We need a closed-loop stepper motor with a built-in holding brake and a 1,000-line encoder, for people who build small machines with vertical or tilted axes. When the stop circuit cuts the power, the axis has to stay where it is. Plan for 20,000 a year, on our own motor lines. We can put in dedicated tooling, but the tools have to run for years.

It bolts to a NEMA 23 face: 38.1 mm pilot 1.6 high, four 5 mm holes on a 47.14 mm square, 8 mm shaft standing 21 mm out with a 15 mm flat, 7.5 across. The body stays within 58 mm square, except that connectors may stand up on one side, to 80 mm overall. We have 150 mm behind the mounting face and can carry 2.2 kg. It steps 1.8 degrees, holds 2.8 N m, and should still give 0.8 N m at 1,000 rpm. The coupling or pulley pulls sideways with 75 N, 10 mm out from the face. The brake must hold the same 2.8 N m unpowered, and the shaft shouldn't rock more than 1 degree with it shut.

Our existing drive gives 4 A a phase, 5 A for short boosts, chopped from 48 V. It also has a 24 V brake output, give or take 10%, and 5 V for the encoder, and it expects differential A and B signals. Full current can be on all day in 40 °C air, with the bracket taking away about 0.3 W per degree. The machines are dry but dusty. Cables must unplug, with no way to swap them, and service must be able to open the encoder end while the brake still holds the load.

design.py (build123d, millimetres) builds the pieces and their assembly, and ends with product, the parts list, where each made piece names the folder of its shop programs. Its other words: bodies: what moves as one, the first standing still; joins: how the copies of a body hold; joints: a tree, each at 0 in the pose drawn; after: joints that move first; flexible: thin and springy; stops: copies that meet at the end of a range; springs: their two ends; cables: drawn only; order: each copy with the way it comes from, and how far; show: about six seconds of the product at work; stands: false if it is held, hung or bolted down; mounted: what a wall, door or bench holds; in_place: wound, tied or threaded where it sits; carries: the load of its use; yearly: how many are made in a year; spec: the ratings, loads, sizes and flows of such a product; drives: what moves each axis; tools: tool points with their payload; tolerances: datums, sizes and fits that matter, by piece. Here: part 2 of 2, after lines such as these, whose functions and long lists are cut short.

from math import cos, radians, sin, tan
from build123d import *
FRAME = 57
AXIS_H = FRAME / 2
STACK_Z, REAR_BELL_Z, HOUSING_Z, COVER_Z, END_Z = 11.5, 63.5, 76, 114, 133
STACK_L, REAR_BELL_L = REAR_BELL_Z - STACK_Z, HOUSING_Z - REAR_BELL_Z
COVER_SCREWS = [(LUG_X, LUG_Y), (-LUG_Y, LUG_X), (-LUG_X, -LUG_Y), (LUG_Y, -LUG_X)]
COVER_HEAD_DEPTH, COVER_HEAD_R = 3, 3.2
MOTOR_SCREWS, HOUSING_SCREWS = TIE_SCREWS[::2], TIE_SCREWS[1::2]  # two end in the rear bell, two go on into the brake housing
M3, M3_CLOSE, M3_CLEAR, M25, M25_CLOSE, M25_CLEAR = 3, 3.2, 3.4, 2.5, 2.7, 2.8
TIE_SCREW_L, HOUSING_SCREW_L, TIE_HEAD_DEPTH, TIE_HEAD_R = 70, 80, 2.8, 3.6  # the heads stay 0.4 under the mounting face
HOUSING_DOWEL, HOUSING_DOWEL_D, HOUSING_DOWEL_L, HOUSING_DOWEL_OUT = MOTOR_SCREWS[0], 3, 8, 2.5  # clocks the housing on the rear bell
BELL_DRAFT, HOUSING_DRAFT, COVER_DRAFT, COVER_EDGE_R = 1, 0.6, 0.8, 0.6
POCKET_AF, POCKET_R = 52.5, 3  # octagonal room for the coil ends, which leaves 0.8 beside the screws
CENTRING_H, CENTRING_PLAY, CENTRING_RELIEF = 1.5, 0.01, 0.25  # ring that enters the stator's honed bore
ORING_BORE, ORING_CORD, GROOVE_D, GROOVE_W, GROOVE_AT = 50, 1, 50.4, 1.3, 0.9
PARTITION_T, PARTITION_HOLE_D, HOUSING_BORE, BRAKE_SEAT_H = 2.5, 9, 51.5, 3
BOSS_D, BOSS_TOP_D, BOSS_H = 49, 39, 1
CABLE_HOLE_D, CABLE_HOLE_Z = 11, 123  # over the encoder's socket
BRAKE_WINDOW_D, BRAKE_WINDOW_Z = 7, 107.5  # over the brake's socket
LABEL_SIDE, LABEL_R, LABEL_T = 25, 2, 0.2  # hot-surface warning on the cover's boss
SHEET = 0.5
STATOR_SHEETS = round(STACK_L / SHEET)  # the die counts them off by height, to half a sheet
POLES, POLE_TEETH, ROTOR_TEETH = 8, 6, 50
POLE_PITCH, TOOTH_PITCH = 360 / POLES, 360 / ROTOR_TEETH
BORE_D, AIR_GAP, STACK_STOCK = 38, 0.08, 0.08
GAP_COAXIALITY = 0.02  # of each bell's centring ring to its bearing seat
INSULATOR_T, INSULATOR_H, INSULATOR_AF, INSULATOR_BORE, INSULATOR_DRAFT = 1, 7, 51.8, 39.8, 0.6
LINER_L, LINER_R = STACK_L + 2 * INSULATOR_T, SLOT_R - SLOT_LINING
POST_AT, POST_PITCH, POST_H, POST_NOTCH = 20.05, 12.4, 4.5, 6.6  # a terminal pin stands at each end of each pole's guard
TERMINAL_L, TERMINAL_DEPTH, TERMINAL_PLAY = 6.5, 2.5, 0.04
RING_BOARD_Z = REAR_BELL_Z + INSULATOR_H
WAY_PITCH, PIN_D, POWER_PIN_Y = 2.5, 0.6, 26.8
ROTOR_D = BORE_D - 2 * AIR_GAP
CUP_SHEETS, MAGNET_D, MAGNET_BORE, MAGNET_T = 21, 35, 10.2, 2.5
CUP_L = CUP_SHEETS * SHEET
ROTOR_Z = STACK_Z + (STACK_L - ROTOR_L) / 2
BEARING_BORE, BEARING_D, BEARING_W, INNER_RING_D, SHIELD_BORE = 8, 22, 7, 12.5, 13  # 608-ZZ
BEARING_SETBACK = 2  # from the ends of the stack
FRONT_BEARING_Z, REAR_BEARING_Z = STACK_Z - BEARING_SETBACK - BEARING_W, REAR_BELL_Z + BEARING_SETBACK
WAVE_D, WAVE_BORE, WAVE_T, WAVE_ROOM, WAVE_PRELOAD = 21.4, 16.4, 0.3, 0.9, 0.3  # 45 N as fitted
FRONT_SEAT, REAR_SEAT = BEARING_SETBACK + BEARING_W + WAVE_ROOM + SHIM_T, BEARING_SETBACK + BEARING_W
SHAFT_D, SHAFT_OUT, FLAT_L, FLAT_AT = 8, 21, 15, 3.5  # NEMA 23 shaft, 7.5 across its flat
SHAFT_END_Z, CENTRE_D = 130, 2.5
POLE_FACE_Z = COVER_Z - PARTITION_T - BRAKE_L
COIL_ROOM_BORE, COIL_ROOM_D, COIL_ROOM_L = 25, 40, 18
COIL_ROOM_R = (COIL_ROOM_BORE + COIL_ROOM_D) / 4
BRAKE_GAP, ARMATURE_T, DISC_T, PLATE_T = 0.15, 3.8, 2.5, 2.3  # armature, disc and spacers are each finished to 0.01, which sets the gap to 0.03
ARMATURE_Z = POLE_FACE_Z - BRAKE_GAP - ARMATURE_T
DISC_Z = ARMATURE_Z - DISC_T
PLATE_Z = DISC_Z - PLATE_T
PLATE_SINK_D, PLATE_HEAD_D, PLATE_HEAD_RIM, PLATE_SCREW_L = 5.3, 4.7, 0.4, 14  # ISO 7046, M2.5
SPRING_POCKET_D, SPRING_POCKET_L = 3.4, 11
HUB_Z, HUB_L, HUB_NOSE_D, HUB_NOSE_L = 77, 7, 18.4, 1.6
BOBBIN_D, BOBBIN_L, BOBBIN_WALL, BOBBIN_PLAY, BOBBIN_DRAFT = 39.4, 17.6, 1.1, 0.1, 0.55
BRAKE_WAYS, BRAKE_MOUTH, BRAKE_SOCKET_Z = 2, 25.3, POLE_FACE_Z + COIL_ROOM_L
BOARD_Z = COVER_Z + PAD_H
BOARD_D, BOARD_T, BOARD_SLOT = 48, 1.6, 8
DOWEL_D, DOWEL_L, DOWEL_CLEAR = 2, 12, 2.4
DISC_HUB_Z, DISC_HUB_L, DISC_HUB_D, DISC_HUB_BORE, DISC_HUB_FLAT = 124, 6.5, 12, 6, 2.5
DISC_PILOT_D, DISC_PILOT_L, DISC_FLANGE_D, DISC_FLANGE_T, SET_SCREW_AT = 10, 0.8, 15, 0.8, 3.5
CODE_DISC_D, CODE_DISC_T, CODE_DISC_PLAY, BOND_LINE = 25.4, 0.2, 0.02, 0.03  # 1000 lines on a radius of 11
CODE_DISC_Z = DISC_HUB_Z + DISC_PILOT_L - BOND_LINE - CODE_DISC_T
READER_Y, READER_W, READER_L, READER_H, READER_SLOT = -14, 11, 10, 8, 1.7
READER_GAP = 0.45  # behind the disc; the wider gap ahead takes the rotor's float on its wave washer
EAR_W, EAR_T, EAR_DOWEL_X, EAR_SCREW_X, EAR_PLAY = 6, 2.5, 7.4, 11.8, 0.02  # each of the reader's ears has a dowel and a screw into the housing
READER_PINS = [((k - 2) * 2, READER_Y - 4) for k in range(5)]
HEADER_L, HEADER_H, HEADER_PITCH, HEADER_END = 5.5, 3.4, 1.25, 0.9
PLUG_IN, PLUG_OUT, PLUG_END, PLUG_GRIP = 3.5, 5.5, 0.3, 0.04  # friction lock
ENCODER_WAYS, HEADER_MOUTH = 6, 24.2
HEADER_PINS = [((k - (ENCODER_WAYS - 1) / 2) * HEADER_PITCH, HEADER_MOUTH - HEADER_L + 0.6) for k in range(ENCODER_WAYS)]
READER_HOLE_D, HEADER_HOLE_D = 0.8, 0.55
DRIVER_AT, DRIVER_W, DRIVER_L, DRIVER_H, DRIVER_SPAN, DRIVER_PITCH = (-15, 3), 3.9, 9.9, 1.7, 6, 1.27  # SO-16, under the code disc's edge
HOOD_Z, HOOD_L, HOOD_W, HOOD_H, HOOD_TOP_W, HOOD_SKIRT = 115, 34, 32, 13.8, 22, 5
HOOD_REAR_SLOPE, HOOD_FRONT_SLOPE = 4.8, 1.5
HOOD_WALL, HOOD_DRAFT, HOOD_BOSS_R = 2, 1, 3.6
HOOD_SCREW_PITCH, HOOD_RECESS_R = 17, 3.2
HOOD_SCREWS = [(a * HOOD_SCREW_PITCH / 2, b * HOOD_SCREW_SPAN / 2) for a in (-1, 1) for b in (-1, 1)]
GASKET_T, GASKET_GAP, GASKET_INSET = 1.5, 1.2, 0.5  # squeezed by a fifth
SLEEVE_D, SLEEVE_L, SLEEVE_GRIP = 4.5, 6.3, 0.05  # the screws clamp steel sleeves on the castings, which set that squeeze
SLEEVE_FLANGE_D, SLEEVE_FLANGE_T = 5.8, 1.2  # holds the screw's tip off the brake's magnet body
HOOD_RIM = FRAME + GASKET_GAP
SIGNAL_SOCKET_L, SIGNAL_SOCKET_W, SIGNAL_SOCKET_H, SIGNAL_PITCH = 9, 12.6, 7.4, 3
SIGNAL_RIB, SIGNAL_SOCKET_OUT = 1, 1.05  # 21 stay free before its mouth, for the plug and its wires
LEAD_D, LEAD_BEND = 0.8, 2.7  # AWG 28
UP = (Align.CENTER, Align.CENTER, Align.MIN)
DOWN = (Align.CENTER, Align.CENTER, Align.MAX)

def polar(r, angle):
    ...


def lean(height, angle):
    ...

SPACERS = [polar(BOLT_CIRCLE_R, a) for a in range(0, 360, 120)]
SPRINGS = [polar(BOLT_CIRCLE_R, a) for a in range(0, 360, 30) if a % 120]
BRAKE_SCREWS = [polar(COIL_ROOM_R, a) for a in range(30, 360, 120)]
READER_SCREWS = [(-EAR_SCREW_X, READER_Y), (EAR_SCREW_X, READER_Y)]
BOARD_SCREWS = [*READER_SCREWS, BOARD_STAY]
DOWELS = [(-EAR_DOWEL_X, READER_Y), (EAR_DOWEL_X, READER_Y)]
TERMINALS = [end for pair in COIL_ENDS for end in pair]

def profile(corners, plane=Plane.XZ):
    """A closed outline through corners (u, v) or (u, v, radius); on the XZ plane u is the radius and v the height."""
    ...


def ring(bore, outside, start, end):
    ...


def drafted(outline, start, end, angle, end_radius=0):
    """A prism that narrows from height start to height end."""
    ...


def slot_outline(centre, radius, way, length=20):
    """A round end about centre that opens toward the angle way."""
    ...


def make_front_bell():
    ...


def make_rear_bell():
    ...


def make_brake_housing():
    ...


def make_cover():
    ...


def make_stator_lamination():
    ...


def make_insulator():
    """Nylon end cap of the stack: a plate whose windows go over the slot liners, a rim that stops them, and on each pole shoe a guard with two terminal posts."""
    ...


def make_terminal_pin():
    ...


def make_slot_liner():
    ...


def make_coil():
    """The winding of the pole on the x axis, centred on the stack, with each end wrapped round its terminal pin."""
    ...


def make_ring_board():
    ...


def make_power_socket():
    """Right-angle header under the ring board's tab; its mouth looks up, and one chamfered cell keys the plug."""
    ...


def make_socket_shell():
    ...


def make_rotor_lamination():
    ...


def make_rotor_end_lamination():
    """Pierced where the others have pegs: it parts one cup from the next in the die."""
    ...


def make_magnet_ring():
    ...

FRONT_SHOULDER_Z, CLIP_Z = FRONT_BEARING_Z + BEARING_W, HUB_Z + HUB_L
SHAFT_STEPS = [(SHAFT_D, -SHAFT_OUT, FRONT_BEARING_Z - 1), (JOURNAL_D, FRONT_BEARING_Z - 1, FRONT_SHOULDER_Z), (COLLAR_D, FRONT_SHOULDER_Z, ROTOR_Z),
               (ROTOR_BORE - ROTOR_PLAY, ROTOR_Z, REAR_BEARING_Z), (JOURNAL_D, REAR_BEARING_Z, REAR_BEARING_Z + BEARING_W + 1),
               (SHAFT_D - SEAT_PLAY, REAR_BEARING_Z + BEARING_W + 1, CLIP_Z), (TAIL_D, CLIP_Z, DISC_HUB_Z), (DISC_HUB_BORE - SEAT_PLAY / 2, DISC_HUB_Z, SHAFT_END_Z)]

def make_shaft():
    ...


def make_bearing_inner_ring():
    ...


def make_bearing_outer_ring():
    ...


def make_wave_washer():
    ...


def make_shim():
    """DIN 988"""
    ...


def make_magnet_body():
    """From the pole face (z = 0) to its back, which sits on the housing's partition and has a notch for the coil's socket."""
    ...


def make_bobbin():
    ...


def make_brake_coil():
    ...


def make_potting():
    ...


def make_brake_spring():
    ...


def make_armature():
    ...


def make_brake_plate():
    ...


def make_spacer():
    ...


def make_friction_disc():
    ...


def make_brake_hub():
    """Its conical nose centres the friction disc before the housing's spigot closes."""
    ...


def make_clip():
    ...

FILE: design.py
# Encoder

def make_disc_hub():
    bore, flange = DISC_HUB_BORE / 2, DISC_PILOT_L + DISC_FLANGE_T
    with BuildPart() as hub:
        revolve(profile([(bore + 0.3, 0), (DISC_PILOT_D / 2 - 0.3, 0), (DISC_PILOT_D / 2, 0.3), (DISC_PILOT_D / 2, DISC_PILOT_L), (DISC_FLANGE_D / 2, DISC_PILOT_L),
                         (DISC_FLANGE_D / 2, flange), (DISC_HUB_D / 2, flange), (DISC_HUB_D / 2, DISC_HUB_L), (bore, DISC_HUB_L), (bore, 0.3)]), Axis.Z)
        for plane in (Plane.ZX, Plane.YZ):
            with BuildSketch(plane.shift_origin((0, 0, SET_SCREW_AT))):
                Circle(M3 / 2)
            extrude(amount=DISC_HUB_D, mode=Mode.SUBTRACT)
    return hub.part


def make_code_disc():
    with BuildPart() as disc:
        revolve(ring(DISC_PILOT_D + CODE_DISC_PLAY, CODE_DISC_D, 0, CODE_DISC_T), Axis.Z)
    return disc.part


def encoder_board_outline():
    """Open to the right, so that it slides in past the shaft with the reader's fork astride the code disc."""
    slot = slot_outline((0, 0), BOARD_SLOT / 2, 0, BOARD_D)
    with BuildSketch() as outline:
        Circle(BOARD_D / 2)
        add(slot, mode=Mode.SUBTRACT)
        fillet(outline.vertices().group_by(Axis.X)[-1], 1)
    return outline.sketch


def make_encoder_board():
    with BuildPart() as board:
        extrude(encoder_board_outline(), BOARD_T)
        for places, diameter in ((BOARD_SCREWS, M25_CLEAR), (DOWELS, DOWEL_CLEAR), (READER_PINS, READER_HOLE_D), (HEADER_PINS, HEADER_HOLE_D)):
            with Locations(places):
                Hole(diameter / 2)
    return board.part


def make_line_driver():
    """It stands on the board's upper face and turns A and B into differential pairs."""
    with BuildPart() as driver:
        Box(DRIVER_W, DRIVER_L, DRIVER_H, align=UP)
        with GridLocations(0, DRIVER_PITCH, 1, 8):
            Box(DRIVER_SPAN, 0.4, 0.2, align=UP)
    return driver.part


def make_reader():
    """Fork that straddles the code disc, standing on the board's upper face. Its ears are dowelled and screwed to the housing."""
    with BuildPart() as reader:
        with Locations((0, READER_Y, 0)):
            Box(READER_W, READER_L, READER_H, align=UP)
        with BuildSketch():
            with Locations((0, READER_Y)):
                SlotCenterToCenter(2 * EAR_SCREW_X, EAR_W)
        extrude(amount=EAR_T)
        with Locations((0, 0, CODE_DISC_Z + CODE_DISC_T + READER_GAP - BOARD_Z - BOARD_T)):
            Box(CODE_DISC_D, CODE_DISC_D + 1.6, READER_SLOT, align=DOWN, mode=Mode.SUBTRACT)
        for places, diameter in ((DOWELS, DOWEL_D + EAR_PLAY), (READER_SCREWS, M25_CLEAR)):
            with Locations(places):
                Hole(diameter / 2)
        with Locations(READER_PINS):
            Cylinder(0.25, BOARD_T + 0.6, align=DOWN)
    return reader.part


def make_plug(ways, mouth, squeeze=0):
    """It enters from above, at y = mouth; two chamfers key it."""
    with BuildPart() as plug:
        with BuildSketch(Plane((0, mouth + PLUG_OUT, HEADER_H / 2), (1, 0, 0), (0, -1, 0))) as section:
            Rectangle(ways * HEADER_PITCH + 2 * PLUG_END - squeeze, HEADER_H - 1)
            chamfer(section.vertices().group_by(Axis.Y)[-1], 0.5)
        extrude(amount=PLUG_OUT + PLUG_IN)
    return plug.part


def make_socket(ways, mouth, pins=()):
    with BuildPart() as header:
        with Locations((0, mouth, HEADER_H / 2)):
            Box(ways * HEADER_PITCH + 2 * HEADER_END, HEADER_L, HEADER_H, align=(Align.CENTER, Align.MAX, Align.CENTER))
        add(make_plug(ways, mouth, PLUG_GRIP), mode=Mode.SUBTRACT)
        for pin in pins:
            with Locations(pin):
                Cylinder(0.16, BOARD_T + 0.6, align=DOWN)
    return header.part


# Hood

def roof_fall(x):
    """How far the draft of housing and cover takes their top down from the seam, at the hood's x."""
    behind = HOOD_Z + x - COVER_Z
    return lean(abs(behind), COVER_DRAFT if behind > 0 else HOUSING_DRAFT)


def hood_body(inset):
    """The hood's outside, or with the wall as inset the room in it."""
    w, l, h = HOOD_W / 2 - inset, HOOD_L / 2 - inset, HOOD_H - inset
    shoulder, eaves, brow = HOOD_SKIRT - 0.25 * inset, HOOD_H - HOOD_REAR_SLOPE - 0.4 * inset, HOOD_H - HOOD_FRONT_SLOPE - 0.7 * inset
    side = [(w, 0), (w - lean(shoulder, HOOD_DRAFT), shoulder), (HOOD_TOP_W / 2 - 0.6 * inset, h)]
    with BuildPart() as body:
        extrude(profile(side + [(-y, z) for y, z in reversed(side)], Plane.YZ), HOOD_L, both=True)
        extrude(profile([(-l, 0), (l, 0), (l - lean(eaves, HOOD_DRAFT), eaves), (l - (h - eaves), h), (h - brow - l, h), (lean(brow, HOOD_DRAFT) - l, brow)]),
                HOOD_W, both=True, mode=Mode.INTERSECT)
    return body.part


def hood_pillars(radius, top, bottom):
    return [drafted(slot_outline((x, y), radius + lean(top - bottom, HOOD_DRAFT), 90 if y > 0 else -90), top, bottom, HOOD_DRAFT) for x, y in HOOD_SCREWS]


def hood_room():
    """The inside, less the walls round the screw recesses and the bosses under them, with the signal socket's notch."""
    with BuildSketch() as notch:
        with Locations((-HOOD_L / 2, 0)):
            Rectangle(3 * HOOD_WALL, SIGNAL_SOCKET_W + 0.4)
    with BuildSketch() as bosses:
        with Locations(HOOD_SCREWS):
            Circle(HOOD_BOSS_R + lean(HOOD_SKIRT, HOOD_DRAFT))
    with BuildPart() as room:
        add(hood_body(HOOD_WALL))
        fillet(room.edges().filter_by(lambda edge: edge.center().Z > 0.1), HOOD_WALL / 2 - 0.3)
        add(hood_pillars(HOOD_RECESS_R + HOOD_WALL - 0.5, HOOD_H, HOOD_SKIRT - HOOD_WALL), mode=Mode.SUBTRACT)
        add(drafted(bosses.sketch, HOOD_SKIRT, 0, HOOD_DRAFT), mode=Mode.SUBTRACT)
        add(drafted(notch.sketch, 0, SIGNAL_SOCKET_H, HOOD_DRAFT))
    return room.part


def make_hood():
    with BuildPart() as hood:
        add(hood_body(0))
        fillet(hood.edges().filter_by(lambda e: abs(e.tangent_at().Z) > 0.99), 0.8)
        add(hood_room(), mode=Mode.SUBTRACT)
        add(hood_pillars(HOOD_RECESS_R, HOOD_H + 1, HOOD_SKIRT), mode=Mode.SUBTRACT)
        with Locations(HOOD_SCREWS):
            Hole((SLEEVE_D - SLEEVE_GRIP) / 2)
    return hood.part


def make_hood_sleeve():
    """From under its flange (z = 0) down."""
    with BuildPart() as sleeve:
        revolve(ring(M25_CLOSE, SLEEVE_D, -SLEEVE_L, 0), Axis.Z)
        chamfer(sleeve.faces().sort_by(Axis.Z)[0].outer_wire().edges(), 0.2)
        revolve(ring(M25_CLOSE, SLEEVE_FLANGE_D, 0, SLEEVE_FLANGE_T), Axis.Z)
    return sleeve.part


def make_gasket():
    """Its underside follows the fall of the motor's top, so that the squeeze is even. Both plugs pass through it."""
    underside = [(x, -roof_fall(x)) for x in (-HOOD_L, COVER_Z - HOOD_Z, HOOD_L)]
    with BuildPart() as gasket:
        with BuildSketch():
            RectangleRounded(HOOD_L - 2 * GASKET_INSET, HOOD_W - 2 * GASKET_INSET, 1)
        extrude(amount=GASKET_T, both=True)
        extrude(profile([*underside, (HOOD_L, -2 * GASKET_T), (-HOOD_L, -2 * GASKET_T)]), HOOD_W, both=True, mode=Mode.SUBTRACT)
        for places, diameter in ((HOOD_SCREWS, SLEEVE_D + 0.2), ((CABLE_HOLE_Z - HOOD_Z, 0), CABLE_HOLE_D), ((BRAKE_WINDOW_Z - HOOD_Z, 0), BRAKE_WINDOW_D)):
            with Locations(places):
                Hole(diameter / 2)
    return gasket.part


def make_signal_socket():
    """Eight ways in two rows, from its mouth (x = 0) back; two ribs on each side hold it in the hood's front wall."""
    cell = SIGNAL_PITCH - 0.5
    with BuildPart() as socket:
        Box(SIGNAL_SOCKET_L, SIGNAL_SOCKET_W, SIGNAL_SOCKET_H, align=(Align.MIN, Align.CENTER, Align.MIN))
        with Locations([(x, 0, 0) for x in (0, SIGNAL_SOCKET_OUT + HOOD_WALL + 0.2)]):
            Box(SIGNAL_RIB, SIGNAL_SOCKET_W + 2 * SIGNAL_RIB, SIGNAL_SOCKET_H, align=(Align.MIN, Align.CENTER, Align.MIN))
        with BuildSketch(Plane.YZ.shift_origin((0, 0, SIGNAL_SOCKET_H / 2))) as cells:
            with GridLocations(SIGNAL_PITCH, SIGNAL_PITCH, 4, 2):
                Rectangle(cell, cell)
            chamfer(cells.vertices().group_by(Axis.X)[0], 0.5)
            with GridLocations(SIGNAL_PITCH, SIGNAL_PITCH, 4, 2):
                Circle(PIN_D / 2, mode=Mode.SUBTRACT)
        extrude(amount=6, mode=Mode.SUBTRACT)
    return socket.part


# Standard parts

def make_socket_screw(d, length, head_d, key):
    """ISO 4762"""
    with BuildPart() as screw:
        Cylinder(d / 2, length, align=DOWN)
        chamfer(screw.edges().sort_by(Axis.Z)[0], 0.12 * d)
        Cylinder(head_d / 2, d, align=UP)
        fillet(screw.edges().sort_by(Axis.Z)[-1], 0.12 * d)
        with BuildSketch(Plane.XY.offset(d)):
            RegularPolygon(key / 2, 6, major_radius=False)
        extrude(amount=-0.55 * d, mode=Mode.SUBTRACT)
    return screw.part


def cross_recess(d, top):
    with BuildSketch(Plane.XY.offset(top)) as cross:
        Rectangle(d, 0.22 * d)
        Rectangle(0.22 * d, d)
    return cross.sketch


def make_pan_screw(d, length, head_d, head_h):
    """ISO 7045"""
    with BuildPart() as screw:
        Cylinder(d / 2, length, align=DOWN)
        chamfer(screw.edges().sort_by(Axis.Z)[0], 0.12 * d)
        Cylinder(head_d / 2, head_h, align=UP)
        fillet(screw.edges().sort_by(Axis.Z)[-1], 0.55 * head_h)
        extrude(cross_recess(d, head_h), -0.6 * head_h, mode=Mode.SUBTRACT)
    return screw.part


def make_plate_screw():
    """ISO 7046, from the top of its head (z = 0) down"""
    r, head = M25 / 2, PLATE_HEAD_D / 2
    with BuildPart() as screw:
        revolve(profile([(0, 0), (head, 0), (head, -PLATE_HEAD_RIM), (r, r - head - PLATE_HEAD_RIM), (r, -PLATE_SCREW_L), (0, -PLATE_SCREW_L)]), Axis.Z)
        chamfer(screw.edges().sort_by(Axis.Z)[0], 0.12 * M25)
        extrude(cross_recess(M25, 0), -1, mode=Mode.SUBTRACT)
    return screw.part


def make_set_screw():
    """ISO 4026, M3 x 3"""
    with BuildPart() as screw:
        Cylinder(M3 / 2, M3, align=DOWN)
        chamfer(screw.edges().sort_by(Axis.Z)[0], 0.36)
        with BuildSketch():
            RegularPolygon(0.75, 6, major_radius=False)
        extrude(amount=-1.2, mode=Mode.SUBTRACT)
    return screw.part


def make_dowel(d, length):
    """ISO 2338"""
    with BuildPart() as dowel:
        Cylinder(d / 2, length, align=UP)
        chamfer(dowel.edges().filter_by(GeomType.CIRCLE), 0.1 * d)
    return dowel.part


def make_warning_label():
    """ISO 7010 W017, hot surface"""
    with BuildPart() as label:
        extrude(profile([(*polar(LABEL_SIDE / 2 / cos(radians(30)), a), LABEL_R) for a in (90, 210, 330)], Plane.XY), LABEL_T, dir=(0, 0, 1))
    return label.part


def make_o_ring():
    with BuildPart() as o_ring:
        Torus((ORING_BORE + ORING_CORD) / 2, ORING_CORD / 2)
    return o_ring.part


# Places

FRONT, REAR, LEFT, RIGHT, ABOVE, BELOW = [0, 1, 0], [0, -1, 0], [-1, 0, 0], [1, 0, 0], [0, 0, 1], [0, 0, -1]


def point(z, place=(0, 0)):
    return [place[0], -z, AXIS_H + place[1]]


def at(z, place=(0, 0), turn=0, flipped=False):
    """On the motor's axis, z behind the mounting face; flipped pieces look forward."""
    return Location(Plane(point(z, place), RIGHT, REAR)) * Rotation(0, 0, turn) * Rotation(0, 180 * flipped, 0)


def on_top(z, height, across=0):
    """Upright above the motor, with the piece's x to the rear."""
    return Location((across, -z, height), (0, 0, -90))


def rotor_sheet(cup, k):
    """Sheet k of a cup. North, south, south, north: the two middle cups are turned over."""
    over, start = cup in (1, 2), ROTOR_Z + cup * CUP_L + (cup + 1) // 2 * MAGNET_T
    return at(start + (CUP_L - k * SHEET if over else k * SHEET), flipped=over)


SIGNAL_SOCKET_Z = HOOD_Z - HOOD_L / 2 - SIGNAL_SOCKET_OUT
BOARD_FACE_Z = BOARD_Z + BOARD_T
BOBBIN_Z = POLE_FACE_Z + COIL_ROOM_L - BOBBIN_L
PLATE_SCREW_Z = PLATE_Z + (PLATE_SINK_D - PLATE_HEAD_D) / 2 - PLATE_HEAD_RIM

if __name__ == "__main__":
    stator_lamination, rotor_lamination, end_lamination = make_stator_lamination(), make_rotor_lamination(), make_rotor_end_lamination()
    insulator, slot_liner, coil, terminal_pin, magnet_ring = make_insulator(), make_slot_liner(), make_coil(), make_terminal_pin(), make_magnet_ring()
    inner_ring, outer_ring, o_ring = make_bearing_inner_ring(), make_bearing_outer_ring(), make_o_ring()
    spring, spacer, dowel, set_screw, sleeve = make_brake_spring(), make_spacer(), make_dowel(DOWEL_D, DOWEL_L), make_set_screw(), make_hood_sleeve()
    tie_screw, housing_screw, brake_screw = [make_pan_screw(M3, length, 5.6, 2.4) for length in (TIE_SCREW_L, HOUSING_SCREW_L, 6)]
    plate_screw, board_screw = make_plate_screw(), make_pan_screw(M25, 8, 5, 2.1)
    cover_screw, hood_screw = make_socket_screw(M3, 60, 5.5, 2.5), make_socket_screw(M25, 12, 4.5, 2)
    assembly = Compound(children=[
        at(0) * make_front_bell(),  # Front bell-1
        *[at(STACK_Z + k * SHEET) * stator_lamination for k in range(STATOR_SHEETS)],  # Stator lamination
        *[at(STACK_Z - INSULATOR_T, turn=(k + 0.5) * POLE_PITCH) * slot_liner for k in range(POLES)],  # Slot liner
        at(STACK_Z, flipped=True) * insulator,  # Insulator-1
        at(REAR_BELL_Z) * insulator,  # Insulator-2
        *[at(REAR_BELL_Z + POST_H - TERMINAL_DEPTH, p) * terminal_pin for p in TERMINALS],  # Terminal pin
        *[at(STACK_Z + STACK_L / 2, turn=k * POLE_PITCH) * coil for k in range(POLES)],  # Coil
        at(RING_BOARD_Z) * make_ring_board(),  # Ring board-1
        at(RING_BOARD_Z) * make_power_socket(),  # Power socket-1
        at(REAR_BELL_Z) * make_socket_shell(),  # Socket shell-1
        at(REAR_BELL_Z) * make_rear_bell(),  # Rear bell-1
        *[at(TIE_HEAD_DEPTH, p, flipped=True) * tie_screw for p in MOTOR_SCREWS],  # Tie screw
        *[at(TIE_HEAD_DEPTH, p, flipped=True) * housing_screw for p in HOUSING_SCREWS],  # Housing screw
        at(0) * make_shaft(),  # Shaft-1
        *[rotor_sheet(cup, k) * rotor_lamination for cup in range(4) for k in range(CUP_SHEETS - 1)],  # Rotor lamination
        *[rotor_sheet(cup, CUP_SHEETS - 1) * end_lamination for cup in range(4)],  # Rotor end lamination
        *[at(z) * magnet_ring for z in (ROTOR_Z + CUP_L, ROTOR_Z + 3 * CUP_L + MAGNET_T)],  # Magnet ring
        *[at(z) * inner_ring for z in (FRONT_BEARING_Z, REAR_BEARING_Z)],  # Bearing inner ring
        *[at(z) * outer_ring for z in (FRONT_BEARING_Z, REAR_BEARING_Z)],  # Bearing outer ring
        at(FRONT_BEARING_Z - WAVE_ROOM) * make_wave_washer(),  # Wave washer-1
        at(STACK_Z - FRONT_SEAT) * make_shim(),  # Shim-1
        at(HUB_Z) * make_brake_hub(),  # Brake hub-1
        at(CLIP_Z) * make_clip(),  # Retaining clip-1
        at(HOUSING_Z) * make_brake_housing(),  # Brake housing-1
        at(HOUSING_Z - HOUSING_DOWEL_OUT, HOUSING_DOWEL) * make_dowel(HOUSING_DOWEL_D, HOUSING_DOWEL_L),  # Housing dowel-1
        *[at(z + GROOVE_AT + GROOVE_W / 2) * o_ring for z in (HOUSING_Z, COVER_Z)],  # O-ring
        at(POLE_FACE_Z) * make_magnet_body(),  # Magnet body-1
        at(BOBBIN_Z) * make_bobbin(),  # Bobbin-1
        at(BOBBIN_Z) * make_brake_coil(),  # Brake coil-1
        at(POLE_FACE_Z) * make_potting(),  # Potting-1
        at(BRAKE_SOCKET_Z) * make_socket(BRAKE_WAYS, BRAKE_MOUTH),  # Brake socket-1
        at(BRAKE_SOCKET_Z) * make_plug(BRAKE_WAYS, BRAKE_MOUTH),  # Brake plug-1
        *[at(POLE_FACE_Z - BRAKE_GAP, p) * spring for p in SPRINGS],  # Brake spring
        at(ARMATURE_Z) * make_armature(),  # Armature-1
        at(DISC_Z) * make_friction_disc(),  # Friction disc-1
        *[at(DISC_Z, p) * spacer for p in SPACERS],  # Spacer
        at(PLATE_Z) * make_brake_plate(),  # Brake plate-1
        *[at(PLATE_SCREW_Z, p, flipped=True) * plate_screw for p in SPACERS],  # Plate screw
        *[at(COVER_Z, p) * brake_screw for p in BRAKE_SCREWS],  # Brake screw
        *[at(COVER_Z - PARTITION_T, p) * dowel for p in DOWELS],  # Dowel
        at(DISC_HUB_Z) * make_disc_hub(),  # Code disc hub-1
        at(CODE_DISC_Z) * make_code_disc(),  # Code disc-1
        at(DISC_HUB_Z + SET_SCREW_AT, (0, DISC_HUB_FLAT + M3)) * Rotation(-90, 0, 0) * set_screw,  # Set screw-1
        at(DISC_HUB_Z + SET_SCREW_AT, (SHAFT_STEPS[-1][0] / 2 + M3, 0)) * Rotation(0, 90, 0) * set_screw,  # Set screw-2
        at(BOARD_Z) * make_encoder_board(),  # Encoder board-1
        at(BOARD_FACE_Z, DRIVER_AT) * make_line_driver(),  # Line driver-1
        at(BOARD_FACE_Z) * make_reader(),  # Encoder reader-1
        at(BOARD_FACE_Z) * make_socket(ENCODER_WAYS, HEADER_MOUTH, HEADER_PINS),  # Encoder socket-1
        at(BOARD_FACE_Z) * make_plug(ENCODER_WAYS, HEADER_MOUTH),  # Encoder plug-1
        *[at(BOARD_FACE_Z + EAR_T * (p in READER_SCREWS), p) * board_screw for p in BOARD_SCREWS],  # Board screw
        at(COVER_Z) * make_cover(),  # Cover-1
        at(END_Z + BOSS_H) * make_warning_label(),  # Warning label-1
        *[at(END_Z - COVER_HEAD_DEPTH, p) * cover_screw for p in COVER_SCREWS],  # Cover screw
        on_top(HOOD_Z, HOOD_RIM - GASKET_T) * make_gasket(),  # Gasket-1
        on_top(SIGNAL_SOCKET_Z, HOOD_RIM) * make_signal_socket(),  # Signal socket-1
        on_top(HOOD_Z, HOOD_RIM) * make_hood(),  # Hood-1
        *[on_top(HOOD_Z + x, HOOD_RIM + HOOD_SKIRT, y) * sleeve for x, y in HOOD_SCREWS],  # Hood sleeve
        *[on_top(HOOD_Z + x, HOOD_RIM + HOOD_SKIRT + SLEEVE_FLANGE_T, y) * hood_screw for x, y in HOOD_SCREWS],  # Hood screw
    ])


def copies(name, count):
    return [f"{name}-{k + 1}" for k in range(count)]


def pairs(names, join):
    return [[a, b, join] for a, b in zip(names, names[1:])]


def stacked(name, sheets, way):
    """Sheets that the die presses on each other as it blanks them."""
    return {"group": name, "steps": [{"put": sheets[:1]}, *[{"put": [sheet], "from": way, "travel": 3} for sheet in sheets[1:]]]}


def signal_way(column, row):
    return (column - 1.5) * SIGNAL_PITCH, HOOD_RIM - AXIS_H + SIGNAL_SOCKET_H / 2 + (row - 0.5) * SIGNAL_PITCH


def lead(colour, *stations):
    """A wire through stations (z, x, y, direction)."""
    return {"d": LEAD_D, "finish": f"{colour} plastic", "through": [["frame", point(z, (x, y)), way] for z, x, y, way in stations]}


def encoder_lead(pin, column, row, colour):
    """From the signal socket to the encoder's plug, with its slack in an arch under the hood."""
    (x, y), to_x, to_z = signal_way(column, row), HEADER_PINS[pin][0], BOARD_FACE_Z + HEADER_H / 2
    spring_line = signal_way(column, 1)[1] + LEAD_BEND
    return lead(colour, (HARNESS_Z, x, y, REAR), (BRAKE_SOCKET_Z + HEADER_H, x, y, REAR), (to_z - 3 * LEAD_BEND, (x + to_x) / 2, y, REAR),
                (to_z - 2 * LEAD_BEND, to_x, y + LEAD_BEND, ABOVE), (to_z - LEAD_BEND, to_x, spring_line + LEAD_BEND, REAR),
                (to_z, to_x, spring_line, BELOW), (to_z, to_x, HEADER_MOUTH + PLUG_OUT, BELOW))


def brake_lead(pin, colour):
    """From the signal socket to the brake's plug, with its slack in a loop under the hood."""
    (x, y), to_x, to_z = signal_way(pin + 1, 1), (pin - 0.5) * HEADER_PITCH, BRAKE_SOCKET_Z + HEADER_H / 2
    return lead(colour, (HARNESS_Z, x, y, REAR), (to_z + LEAD_BEND, x, y, REAR), (to_z + 2 * LEAD_BEND, (x + to_x) / 2, y + LEAD_BEND, ABOVE),
                (to_z + LEAD_BEND, to_x, y + 2 * LEAD_BEND, FRONT), (to_z, to_x, y + LEAD_BEND, BELOW), (to_z, to_x, BRAKE_MOUTH + PLUG_OUT, BELOW))


def coil_lead(pin, colour):
    """From the brake coil, through the bobbin's collar, to the back of the brake's socket."""
    x = (pin - 0.5) * HEADER_PITCH
    return lead(colour, (BRAKE_SOCKET_Z - BOBBIN_WALL, 0.7 * x, COIL_ROOM_R, REAR), (BRAKE_SOCKET_Z + HEADER_H / 2, x, BRAKE_MOUTH - HEADER_L, ABOVE))


def bell_tolerances(face, way):
    """An end bell whose rim lies on the stack at height face, and whose bearing seat lies toward way."""
    centring = [0, -(BORE_D - CENTRING_PLAY) / 2, face - way * CENTRING_H / 2]
    seat = [0, -BEARING_D / 2, face + way * (BEARING_SETBACK + BEARING_W / 2)]
    return {"datums": [[0, -(POCKET_AF + FRAME) / 4, face], seat, [*HOUSING_SCREWS[0], face + way]],
            "features": [{"at": seat, "size": "H6"}, {"at": centring, "size": "js6", "position": GAP_COAXIALITY}]}


HARNESS_Z = SIGNAL_SOCKET_Z + SIGNAL_SOCKET_L
STATOR = copies("Stator lamination", STATOR_SHEETS)
SHEETS = copies("Rotor lamination", 4 * (CUP_SHEETS - 1))
CUPS = [[*SHEETS[k * (CUP_SHEETS - 1):(k + 1) * (CUP_SHEETS - 1)], end] for k, end in enumerate(copies("Rotor end lamination", 4))]
MAGNETS = copies("Magnet ring", 2)
COILS, LINERS, PINS = copies("Coil", POLES), copies("Slot liner", POLES), copies("Terminal pin", len(TERMINALS))
BLACK = "#2c2d2f paint"

product = {
    "name": "Closed-loop stepper motor, 57 mm frame, with holding brake",
    "yearly": 20000,
    "pieces": {
        "Front bell": {"folder": "front_bell", "material": "aluminium A380", "finish": BLACK},
        "Rear bell": {"folder": "rear_bell", "material": "aluminium A380", "finish": BLACK},
        "Brake housing": {"folder": "brake_housing", "material": "aluminium A380", "finish": BLACK},
        "Cover": {"folder": "cover", "material": "aluminium A380", "finish": BLACK},
        "Hood": {"folder": "hood", "material": "PA6-GF30", "finish": "#29292b plastic"},
        "Gasket": {"folder": "gasket", "material": "rubber NBR", "finish": "black rubber"},
        "Socket shell": {"folder": "socket_shell", "material": "PA6-GF30", "finish": "#29292b plastic"},
        "Stator lamination": {"folder": "stator_lamination", "material": "electrical steel M400-50A", "finish": BLACK},  # only the stack's outside is painted
        "Rotor lamination": {"folder": "rotor_lamination", "material": "electrical steel M400-50A", "finish": "steel"},
        "Rotor end lamination": {"folder": "rotor_end_lamination", "material": "electrical steel M400-50A", "finish": "steel"},
        "Insulator": {"folder": "insulator", "material": "PA6-GF30", "finish": "white plastic"},
        "Ring board": {"folder": "ring_board", "material": "FR4", "finish": "green plastic"},
        "Shaft": {"folder": "shaft", "material": "stainless steel 303", "finish": "stainless steel"},
        "Magnet body": {"folder": "magnet_body", "material": "mild steel S235", "finish": "zinc steel"},
        "Bobbin": {"folder": "bobbin", "material": "PBT-GF30", "finish": "black plastic"},
        "Brake spring": {"folder": "brake_spring", "material": "spring steel", "finish": "steel"},
        "Armature": {"folder": "armature", "material": "steel DC01", "finish": "blackened steel"},
        "Brake plate": {"folder": "brake_plate", "material": "steel DC01", "finish": "blackened steel"},
        "Spacer": {"folder": "spacer", "material": "stainless steel 303", "finish": "stainless steel"},
        "Friction disc": {"folder": "friction_disc", "material": "bakelite", "finish": "brown plastic"},  # phenolic-bonded holding-brake lining, static friction value 0.45 at least
        "Brake hub": {"folder": "brake_hub", "material": "sintered steel", "finish": "steel"},
        "Code disc hub": {"folder": "code_disc_hub", "material": "aluminium 6061-T6", "finish": "aluminium"},
        "Encoder board": {"folder": "encoder_board", "material": "FR4", "finish": "green plastic"},
        "Coil": {"bought": "enamelled copper wire 0.71, class F, 27 turns, 0.16 ohm 4 A", "material": "copper", "finish": "copper", "grams": 13},
        "Brake coil": {"bought": "enamelled copper wire 0.24, class F, 1230 turns, 24 V 11.8 W", "material": "copper", "finish": "copper", "grams": 52},
        "Slot liner": {"bought": "pre-creased slot liner, polyester film 0.19 x 54, class B", "material": "PET", "finish": "white plastic", "grams": 0.4},
        "Terminal pin": {"bought": "tinned coil terminal pin 0.6 x 6.5, hard-drawn CuSn6 R900", "material": "phosphor bronze", "finish": "tin", "grams": 0.02},
        "Potting": {"bought": "epoxy potting resin", "material": "epoxy", "finish": "black plastic", "grams": 2},
        "Magnet ring": {"bought": "NdFeB ring magnet N35SH 35 x 10.2 x 2.5, axial", "material": "neodymium", "finish": "nickel", "grams": 16.5},
        "Bearing inner ring": {"bought": "BEARING 608"},
        "Bearing outer ring": {"bought": "BEARING 608"},
        "Wave washer": {"bought": "wave spring washer for bearing 608, 16.4 x 21.4 x 0.3, 1.7 free, 45 N at 0.9", "material": "spring steel", "finish": "steel", "grams": 0.35, "flexible": True},
        "Shim": {"bought": "shim ring DIN 988, 16 x 22 x 0.5", "material": "steel", "finish": "steel", "grams": 0.7},
        "Retaining clip": {"bought": "DIN6799 6"},
        "O-ring": {"bought": "ORING 50x1"},
        "Code disc": {"bought": "optical code disc 25.4, 1000 lines, to 100 C", "material": "PET", "finish": "grey plastic", "grams": 0.2},
        "Encoder reader": {"bought": "transmissive optical encoder module, A and B, with mounting ears, 5 V 25 mA, to 100 C", "material": "PC", "finish": "black plastic", "grams": 1.4},
        "Line driver": {"bought": "quad RS-422 line driver, SO-16, 5 V, to 125 C", "material": "epoxy", "finish": "black plastic", "grams": 0.15},  # a chip capacitor of 0.1 uF at its supply pins isn't drawn
        "Encoder socket": {"bought": "keyed right-angle board socket, 6 ways, 1.25 pitch, 1 A", "material": "PA6", "finish": "white plastic", "grams": 0.2},
        "Encoder plug": {"bought": "keyed crimp plug, 6 ways, 1.25 pitch, 1 A", "material": "PA6", "finish": "white plastic", "grams": 0.2},
        "Brake socket": {"bought": "keyed wire socket, 2 ways, 1.25 pitch, 1 A", "material": "PA6", "finish": "white plastic", "grams": 0.1},
        "Brake plug": {"bought": "keyed crimp plug, 2 ways, 1.25 pitch, 1 A", "material": "PA6", "finish": "white plastic", "grams": 0.1},
        "Power socket": {"bought": "keyed right-angle socket, 4 ways, 2.5 pitch, 6.5 A", "material": "PA6", "finish": "black plastic", "grams": 0.8},
        "Signal socket": {"bought": "keyed panel socket, 8 ways, 3 pitch, 3 A", "material": "PA6", "finish": "black plastic", "grams": 1.2},
        # All screws but the encoder's three go in with medium thread-locking compound, which also seals the hood screws' holes.
        **{name: {"bought": f"pan head machine screw JIS B 1111, M3 x {length}", "material": "steel", "finish": "zinc steel", "grams": grams,
                  "threads": [{"male": True, "d": M3, "pitch": 0.5, "from": [0, 0, 20 - length], "to": [0, 0, -length]}]}
           for name, length, grams in (("Tie screw", TIE_SCREW_L, 4), ("Housing screw", HOUSING_SCREW_L, 4.6))},
        "Brake screw": {"bought": "ISO7045 M3x6"},
        "Plate screw": {"bought": "countersunk machine screw ISO 7046, M2.5 x 14", "material": "steel", "finish": "zinc steel", "grams": 0.55,
                        "threads": [{"male": True, "d": M25, "pitch": 0.45, "from": [0, 0, -1.5], "to": [0, 0, -PLATE_SCREW_L]}]},

        "Board screw": {"bought": "ISO7045 M2.5x8"},  # dry, with a nylon patch, and tightened 0.08 N m past its running torque, to spare the reader's polycarbonate ears
        "Cover screw": {"bought": "ISO4762 M3x60", "finish": "blackened steel"},
        "Hood screw": {"bought": "ISO4762 M2.5x12", "finish": "blackened steel"},
        "Hood sleeve": {"bought": "flanged compression limiter for M2.5, 4.5 x 6.3", "material": "steel", "finish": "blackened steel", "grams": 0.7},
        "Warning label": {"bought": "self-adhesive polyester label ISO 7010 W017, hot surface, 25 side, to 120 C", "material": "PET", "finish": "yellow plastic", "grams": 0.07},
        "Set screw": {"bought": "ISO4026 M3x3"},
        "Dowel": {"bought": "ISO2338 2x12"},
        "Housing dowel": {"bought": "ISO2338 3x8"},
    },
    # The faces that keep the air gap open
    "tolerances": {
        "Front bell": bell_tolerances(STACK_Z, -1),
        "Rear bell": bell_tolerances(0, 1),
        "Stator lamination": {"features": [{"at": [0, 0, SHEET / 2], "d": BORE_D, "size": "H6"}]},
        **{name: {"features": [{"at": [0, 0, SHEET / 2], "d": ROTOR_D, "size": "h6"}]} for name in ("Rotor lamination", "Rotor end lamination")},
    },
    "bodies": {
        "frame": ["Front bell-1"],
        "rotor": ["Shaft-1", *[sheet for cup in CUPS for sheet in cup], *MAGNETS, *copies("Bearing inner ring", 2), "Brake hub-1", "Retaining clip-1", "Friction disc-1",
                  "Code disc hub-1", "Code disc-1", *copies("Set screw", 2)],
        "armature": ["Armature-1"],
    },
    "joins": [
        *[join for stack in (STATOR, *CUPS) for join in pairs(stack, "glue")],  # the interlocks hold the sheets in line, and varnish bonds them before they are honed or ground
        *[[cup[CUP_SHEETS // 2], "Shaft-1", "glue"] for cup in CUPS],  # retaining compound along each cup, with a comb holding the teeth in line
        [MAGNETS[0], CUPS[0][-1], "glue"], [MAGNETS[0], CUPS[1][-1], "glue"], [MAGNETS[1], CUPS[2][0], "glue"], [MAGNETS[1], CUPS[3][0], "glue"],
        *[[liner, STATOR[STATOR_SHEETS // 2], "glue"] for liner in LINERS],  # impregnating varnish, which also fills the coils and binds the poles
        *[[name, liner, "glue"] for name, liner in zip(COILS, LINERS)],
        ["Insulator-1", STATOR[0], "glue"], ["Insulator-2", STATOR[-1], "glue"],
        *[[name, "Insulator-2", "linked"] for name in COILS],
        *[[pin, "Insulator-2", "glue"] for pin in PINS],  # with epoxy, as a press would split the thin posts
        *[[pin, other, "solder"] for k, pin in enumerate(PINS) for other in (COILS[k // 2], "Ring board-1")],
        ["Power socket-1", "Ring board-1", "solder"],
        # Epoxy leads the plug's push and pull past the pins, through the shell into the bell, and shuts the dovetail against dust.
        ["Power socket-1", "Socket shell-1", "glue"], ["Socket shell-1", "Rear bell-1", "glue"],
        ["Brake hub-1", "Shaft-1", "glue"],  # retaining compound, so that the flat doesn't fret
        *[[name, "Code disc hub-1", "glue"] for name in copies("Set screw", 2)],  # thread-locking compound
        *[[name, "Shaft-1", "press"] for name in copies("Bearing inner ring", 2)],
        ["Brake coil-1", "Bobbin-1", "linked"], ["Potting-1", "Bobbin-1", "glue"], ["Potting-1", "Magnet body-1", "glue"],
        ["Brake socket-1", "Magnet body-1", "glue"],  # with the potting resin
        *[[name, "Brake housing-1", "press"] for name in (*copies("Dowel", 2), "Housing dowel-1")],
        *[[name, "Hood-1", "press"] for name in copies("Hood sleeve", 4)],
        ["Code disc-1", "Code disc hub-1", "glue"],
        ["Warning label-1", "Cover-1", "glue"],  # its own adhesive
        ["Line driver-1", "Encoder board-1", "solder"],
        ["Encoder reader-1", "Encoder board-1", "solder"], ["Encoder socket-1", "Encoder board-1", "solder"],
        ["Encoder plug-1", "Encoder socket-1", "press"], ["Brake plug-1", "Brake socket-1", "press"],  # friction locks that part by hand
    ],
    "joints": [
        {"name": "brake", "type": "slide", "on": "frame", "moves": "armature", "at": point(ARMATURE_Z), "axis": REAR, "range": [0, BRAKE_GAP]},
        {"name": "shaft", "type": "hinge", "on": "frame", "moves": "rotor", "at": point(FRONT_SHOULDER_Z), "axis": REAR, "after": {"brake": BRAKE_GAP}},
    ],
    "stops": [{"joint": "brake", "at": 0, "between": ["Armature-1", "Friction disc-1"]},
              {"joint": "brake", "at": BRAKE_GAP, "between": ["Armature-1", "Magnet body-1"]}],
    "springs": [{"copy": name, "from": ["armature", point(POLE_FACE_Z - BRAKE_GAP, p)], "to": ["frame", point(POLE_FACE_Z + SPRING_POCKET_L, p)]}
                for name, p in zip(copies("Brake spring", len(SPRINGS)), SPRINGS)],
    # Shaft: direct drive. 108 turns, 0.65 ohm and about 6 mH a phase. 4 A in both hold 2.9 N m, and the drive's boost of 5 A gives 3.3 to accelerate.
    #   As in any stepper the torque falls with speed: from 48 V it is whole to 300 rpm, and about 1 N m at the top speed of 1000 rpm.
    #   At 4 A the windings lose 27 W hot, and the open brake 9 W. On a bracket that takes 0.3 W/K in air of 40 C, the case reaches 87 C and the windings 97 C.
    # Its brake: nine springs give 217 N on two faces of radius 18.6. That holds 3.6 N m at the lining's friction value of 0.45, and 2.8 N m down to 0.35.
    #   At 21.6 V and 120 C the coil pulls 420 N across the new gap of 0.15, and still lifts the springs across one worn to 0.28.
    "drives": [{"joint": "shaft", "by": ["Coil-1", SHEETS[0]], "rated": 2.8, "peak": 3.2, "speed": 6000, "brake": True}],
    "tools": [{"on": "Shaft-1", "at": point(-10), "payload_kg": 7.6}],
    "carries": [{"on": ["Shaft-1"], "newtons": 75}],
    # Rails, all from the closed-loop drive in the cabinet, whose stop circuit cuts the first two:
    #   phases A and B, chopped from 20 to 50 V, 4 A each and 5 A peak: power socket (6.5 A), ring board, terminal pins, four coils in series a phase;
    #   brake, 24 V, 0.5 A, from the drive's brake output with its suppressor: signal socket, two AWG 28 leads, plug, brake socket, brake coil;
    #   encoder, 5 V, 0.1 A: signal socket, two AWG 28 leads, plug, encoder board; its line driver returns A+, A-, B+ and B- on four more.
    # The signal socket, its eight leads and the two plugs are one harness, which lies wholly under the hood.
    "cables": [brake_lead(0, "orange"), brake_lead(1, "brown"), coil_lead(0, "orange"), coil_lead(1, "brown"),
               encoder_lead(0, 0, 1, "yellow"), encoder_lead(1, 0, 0, "green"), encoder_lead(2, 1, 0, "blue"),
               encoder_lead(3, 2, 0, "white"), encoder_lead(4, 3, 0, "red"), encoder_lead(5, 3, 1, "black")],
    "order": [
        stacked("stator stack", STATOR, REAR),
        *[stacked(f"cup {k + 1}", cup, way) for k, (cup, way) in enumerate(zip(CUPS, (REAR, FRONT, FRONT, REAR)))],
        {"group": "ring board", "steps": [{"put": ["Ring board-1"]}, {"put": ["Power socket-1"], "from": FRONT, "travel": 6}]},
        {"group": "terminal cap", "steps": [{"put": ["Insulator-2"]}, {"put": PINS, "from": REAR, "travel": 6}]},
        {"group": "stator", "steps": [
            {"put": ["@stator stack"]},
            {"put": LINERS, "from": REAR, "travel": LINER_L},
            {"put": ["Insulator-1"], "from": FRONT, "travel": 6}, {"put": ["@terminal cap"], "from": REAR, "travel": 6},
            {"put": COILS, "in_place": "wound"},  # the winder wraps each end round its pin; then the stator is varnished and honed
            {"put": ["@ring board"], "from": REAR, "travel": 10},
            {"put": ["Socket shell-1"], "from": ABOVE, "travel": 12}]},
        {"group": "rotor", "steps": [
            {"put": ["Shaft-1"]},
            *[{"put": [name], "from": REAR, "travel": SHAFT_END_Z - ROTOR_Z + 2} for name in ("@cup 1", MAGNETS[0], "@cup 2", "@cup 3", MAGNETS[1], "@cup 4")],
            {"put": ["Bearing inner ring-1", "Bearing outer ring-1"], "from": FRONT, "travel": 35},  # after the cups are ground on the journals
            {"put": ["Bearing inner ring-2", "Bearing outer ring-2"], "from": REAR, "travel": 70}]},
        {"group": "brake coil", "steps": [{"put": ["Bobbin-1"]}, {"put": ["Brake coil-1"], "in_place": "wound"}]},
        {"group": "brake", "steps": [
            {"put": ["Magnet body-1"]}, {"put": ["@brake coil"], "from": FRONT, "travel": 22},
            {"put": ["Brake socket-1"], "from": REAR, "travel": 8}, {"put": ["Potting-1"], "in_place": "poured"},
            {"put": copies("Brake spring", len(SPRINGS)), "from": FRONT, "travel": 15},
            {"put": ["Armature-1"], "from": FRONT, "travel": 10}, {"put": copies("Spacer", 3), "from": FRONT, "travel": 10},
            {"put": ["Friction disc-1"], "from": FRONT, "travel": 10}, {"put": ["Brake plate-1"], "from": FRONT, "travel": 10},
            {"put": copies("Plate screw", 3), "from": FRONT, "travel": 18}]},  # a splined mandrel centres and clocks the disc, until the springs hold it
        {"group": "housing", "steps": [
            {"put": ["Brake housing-1"]}, {"put": ["Housing dowel-1"], "from": FRONT, "travel": 10}, {"put": ["@brake"], "from": FRONT, "travel": 42},
            {"put": copies("Brake screw", 3), "from": REAR, "travel": 12}, {"put": ["O-ring-2"], "from": REAR, "travel": 10}]},
        {"group": "code wheel", "steps": [{"put": ["Code disc hub-1"]}, {"put": ["Code disc-1"], "from": FRONT, "travel": 4}]},
        {"group": "encoder board", "steps": [{"put": ["Encoder board-1"]}, {"put": ["Line driver-1"], "from": REAR, "travel": 5}, {"put": ["Encoder reader-1", "Encoder socket-1"], "from": REAR, "travel": 5}]},
        {"group": "hood", "steps": [{"put": ["Hood-1"]}, {"put": copies("Hood sleeve", 4), "from": ABOVE, "travel": 18}]},
        {"put": ["Front bell-1"]},
        {"put": ["Shim-1"], "from": REAR, "travel": 15},
        {"put": ["Wave washer-1"], "from": REAR, "travel": 15},
        {"put": ["@stator"], "from": REAR, "travel": 15},
        {"put": ["@rotor"], "from": REAR, "travel": 100},
        {"put": ["Rear bell-1"], "from": REAR, "travel": 72},
        {"put": copies("Tie screw", 2), "from": FRONT, "travel": 75},
        {"put": ["O-ring-1"], "from": REAR, "travel": 56},
        {"put": ["Brake hub-1"], "from": REAR, "travel": 55},
        {"put": ["Retaining clip-1"], "from": ABOVE, "travel": 35},
        {"put": ["@housing"], "from": REAR, "travel": 58},  # with the shaft's flats up, so that the teeth meet their spaces, 4 before the spigot enters
        {"put": copies("Housing screw", 2), "from": FRONT, "travel": 85},
        {"put": ["@code wheel"], "from": REAR, "travel": 10},
        {"put": ["Set screw-1"], "from": ABOVE, "travel": 12},
        {"put": ["Set screw-2"], "from": RIGHT, "travel": 12},
        {"put": ["@encoder board"], "from": LEFT, "travel": 55},
        {"put": copies("Dowel", 2), "from": REAR, "travel": 20},
        {"put": copies("Board screw", 3), "from": REAR, "travel": 18},
        {"put": ["Cover-1"], "from": REAR, "travel": 22},
        {"put": copies("Cover screw", 4), "from": REAR, "travel": 65},
        {"put": ["Gasket-1"], "from": ABOVE, "travel": 10},
        {"put": ["Encoder plug-1", "Brake plug-1"], "from": ABOVE, "travel": 12},
        {"put": ["Signal socket-1"], "from": ABOVE, "travel": 10},
        {"put": ["@hood"], "from": ABOVE, "travel": 14},
        {"put": copies("Hood screw", 4), "from": ABOVE, "travel": 20},
        {"put": ["Warning label-1"], "from": REAR, "travel": 10},
    ],
    "show": [{"move": {"brake": BRAKE_GAP}, "seconds": 0.4}, {"move": {"shaft": 90}, "seconds": 0.6}, {"move": {"shaft": 180}, "seconds": 0.6},
             {"move": {"shaft": 900}, "seconds": 2, "steady": True}, {"move": {"shaft": 0}, "seconds": 2}, {"move": {"brake": 0}, "seconds": 0.4}],
    # O-rings and gasket keep out dust only: the shaft and the two sockets are not sealed against water.
    "stands": False,
    "mounted": ["Front bell-1"],
    "spec": {
        "grams": 1940,
        "size": [FRAME, SHAFT_OUT + END_Z + BOSS_H + LABEL_T, HOOD_RIM + HOOD_H],
        "mates": [["Front bell-1", "NEMA 23"]],
        "volts": 48,
        "work": [{"drive": "brake", "by": "motor", "out": "brake", "travel": BRAKE_GAP, "rated": 420}],
        "loads": [{"on": "Shaft-1", "newtons": 75, "way": BELOW, "at": point(-10)}, {"joint": "shaft", "newton_metres": 2.8}],
    },
}
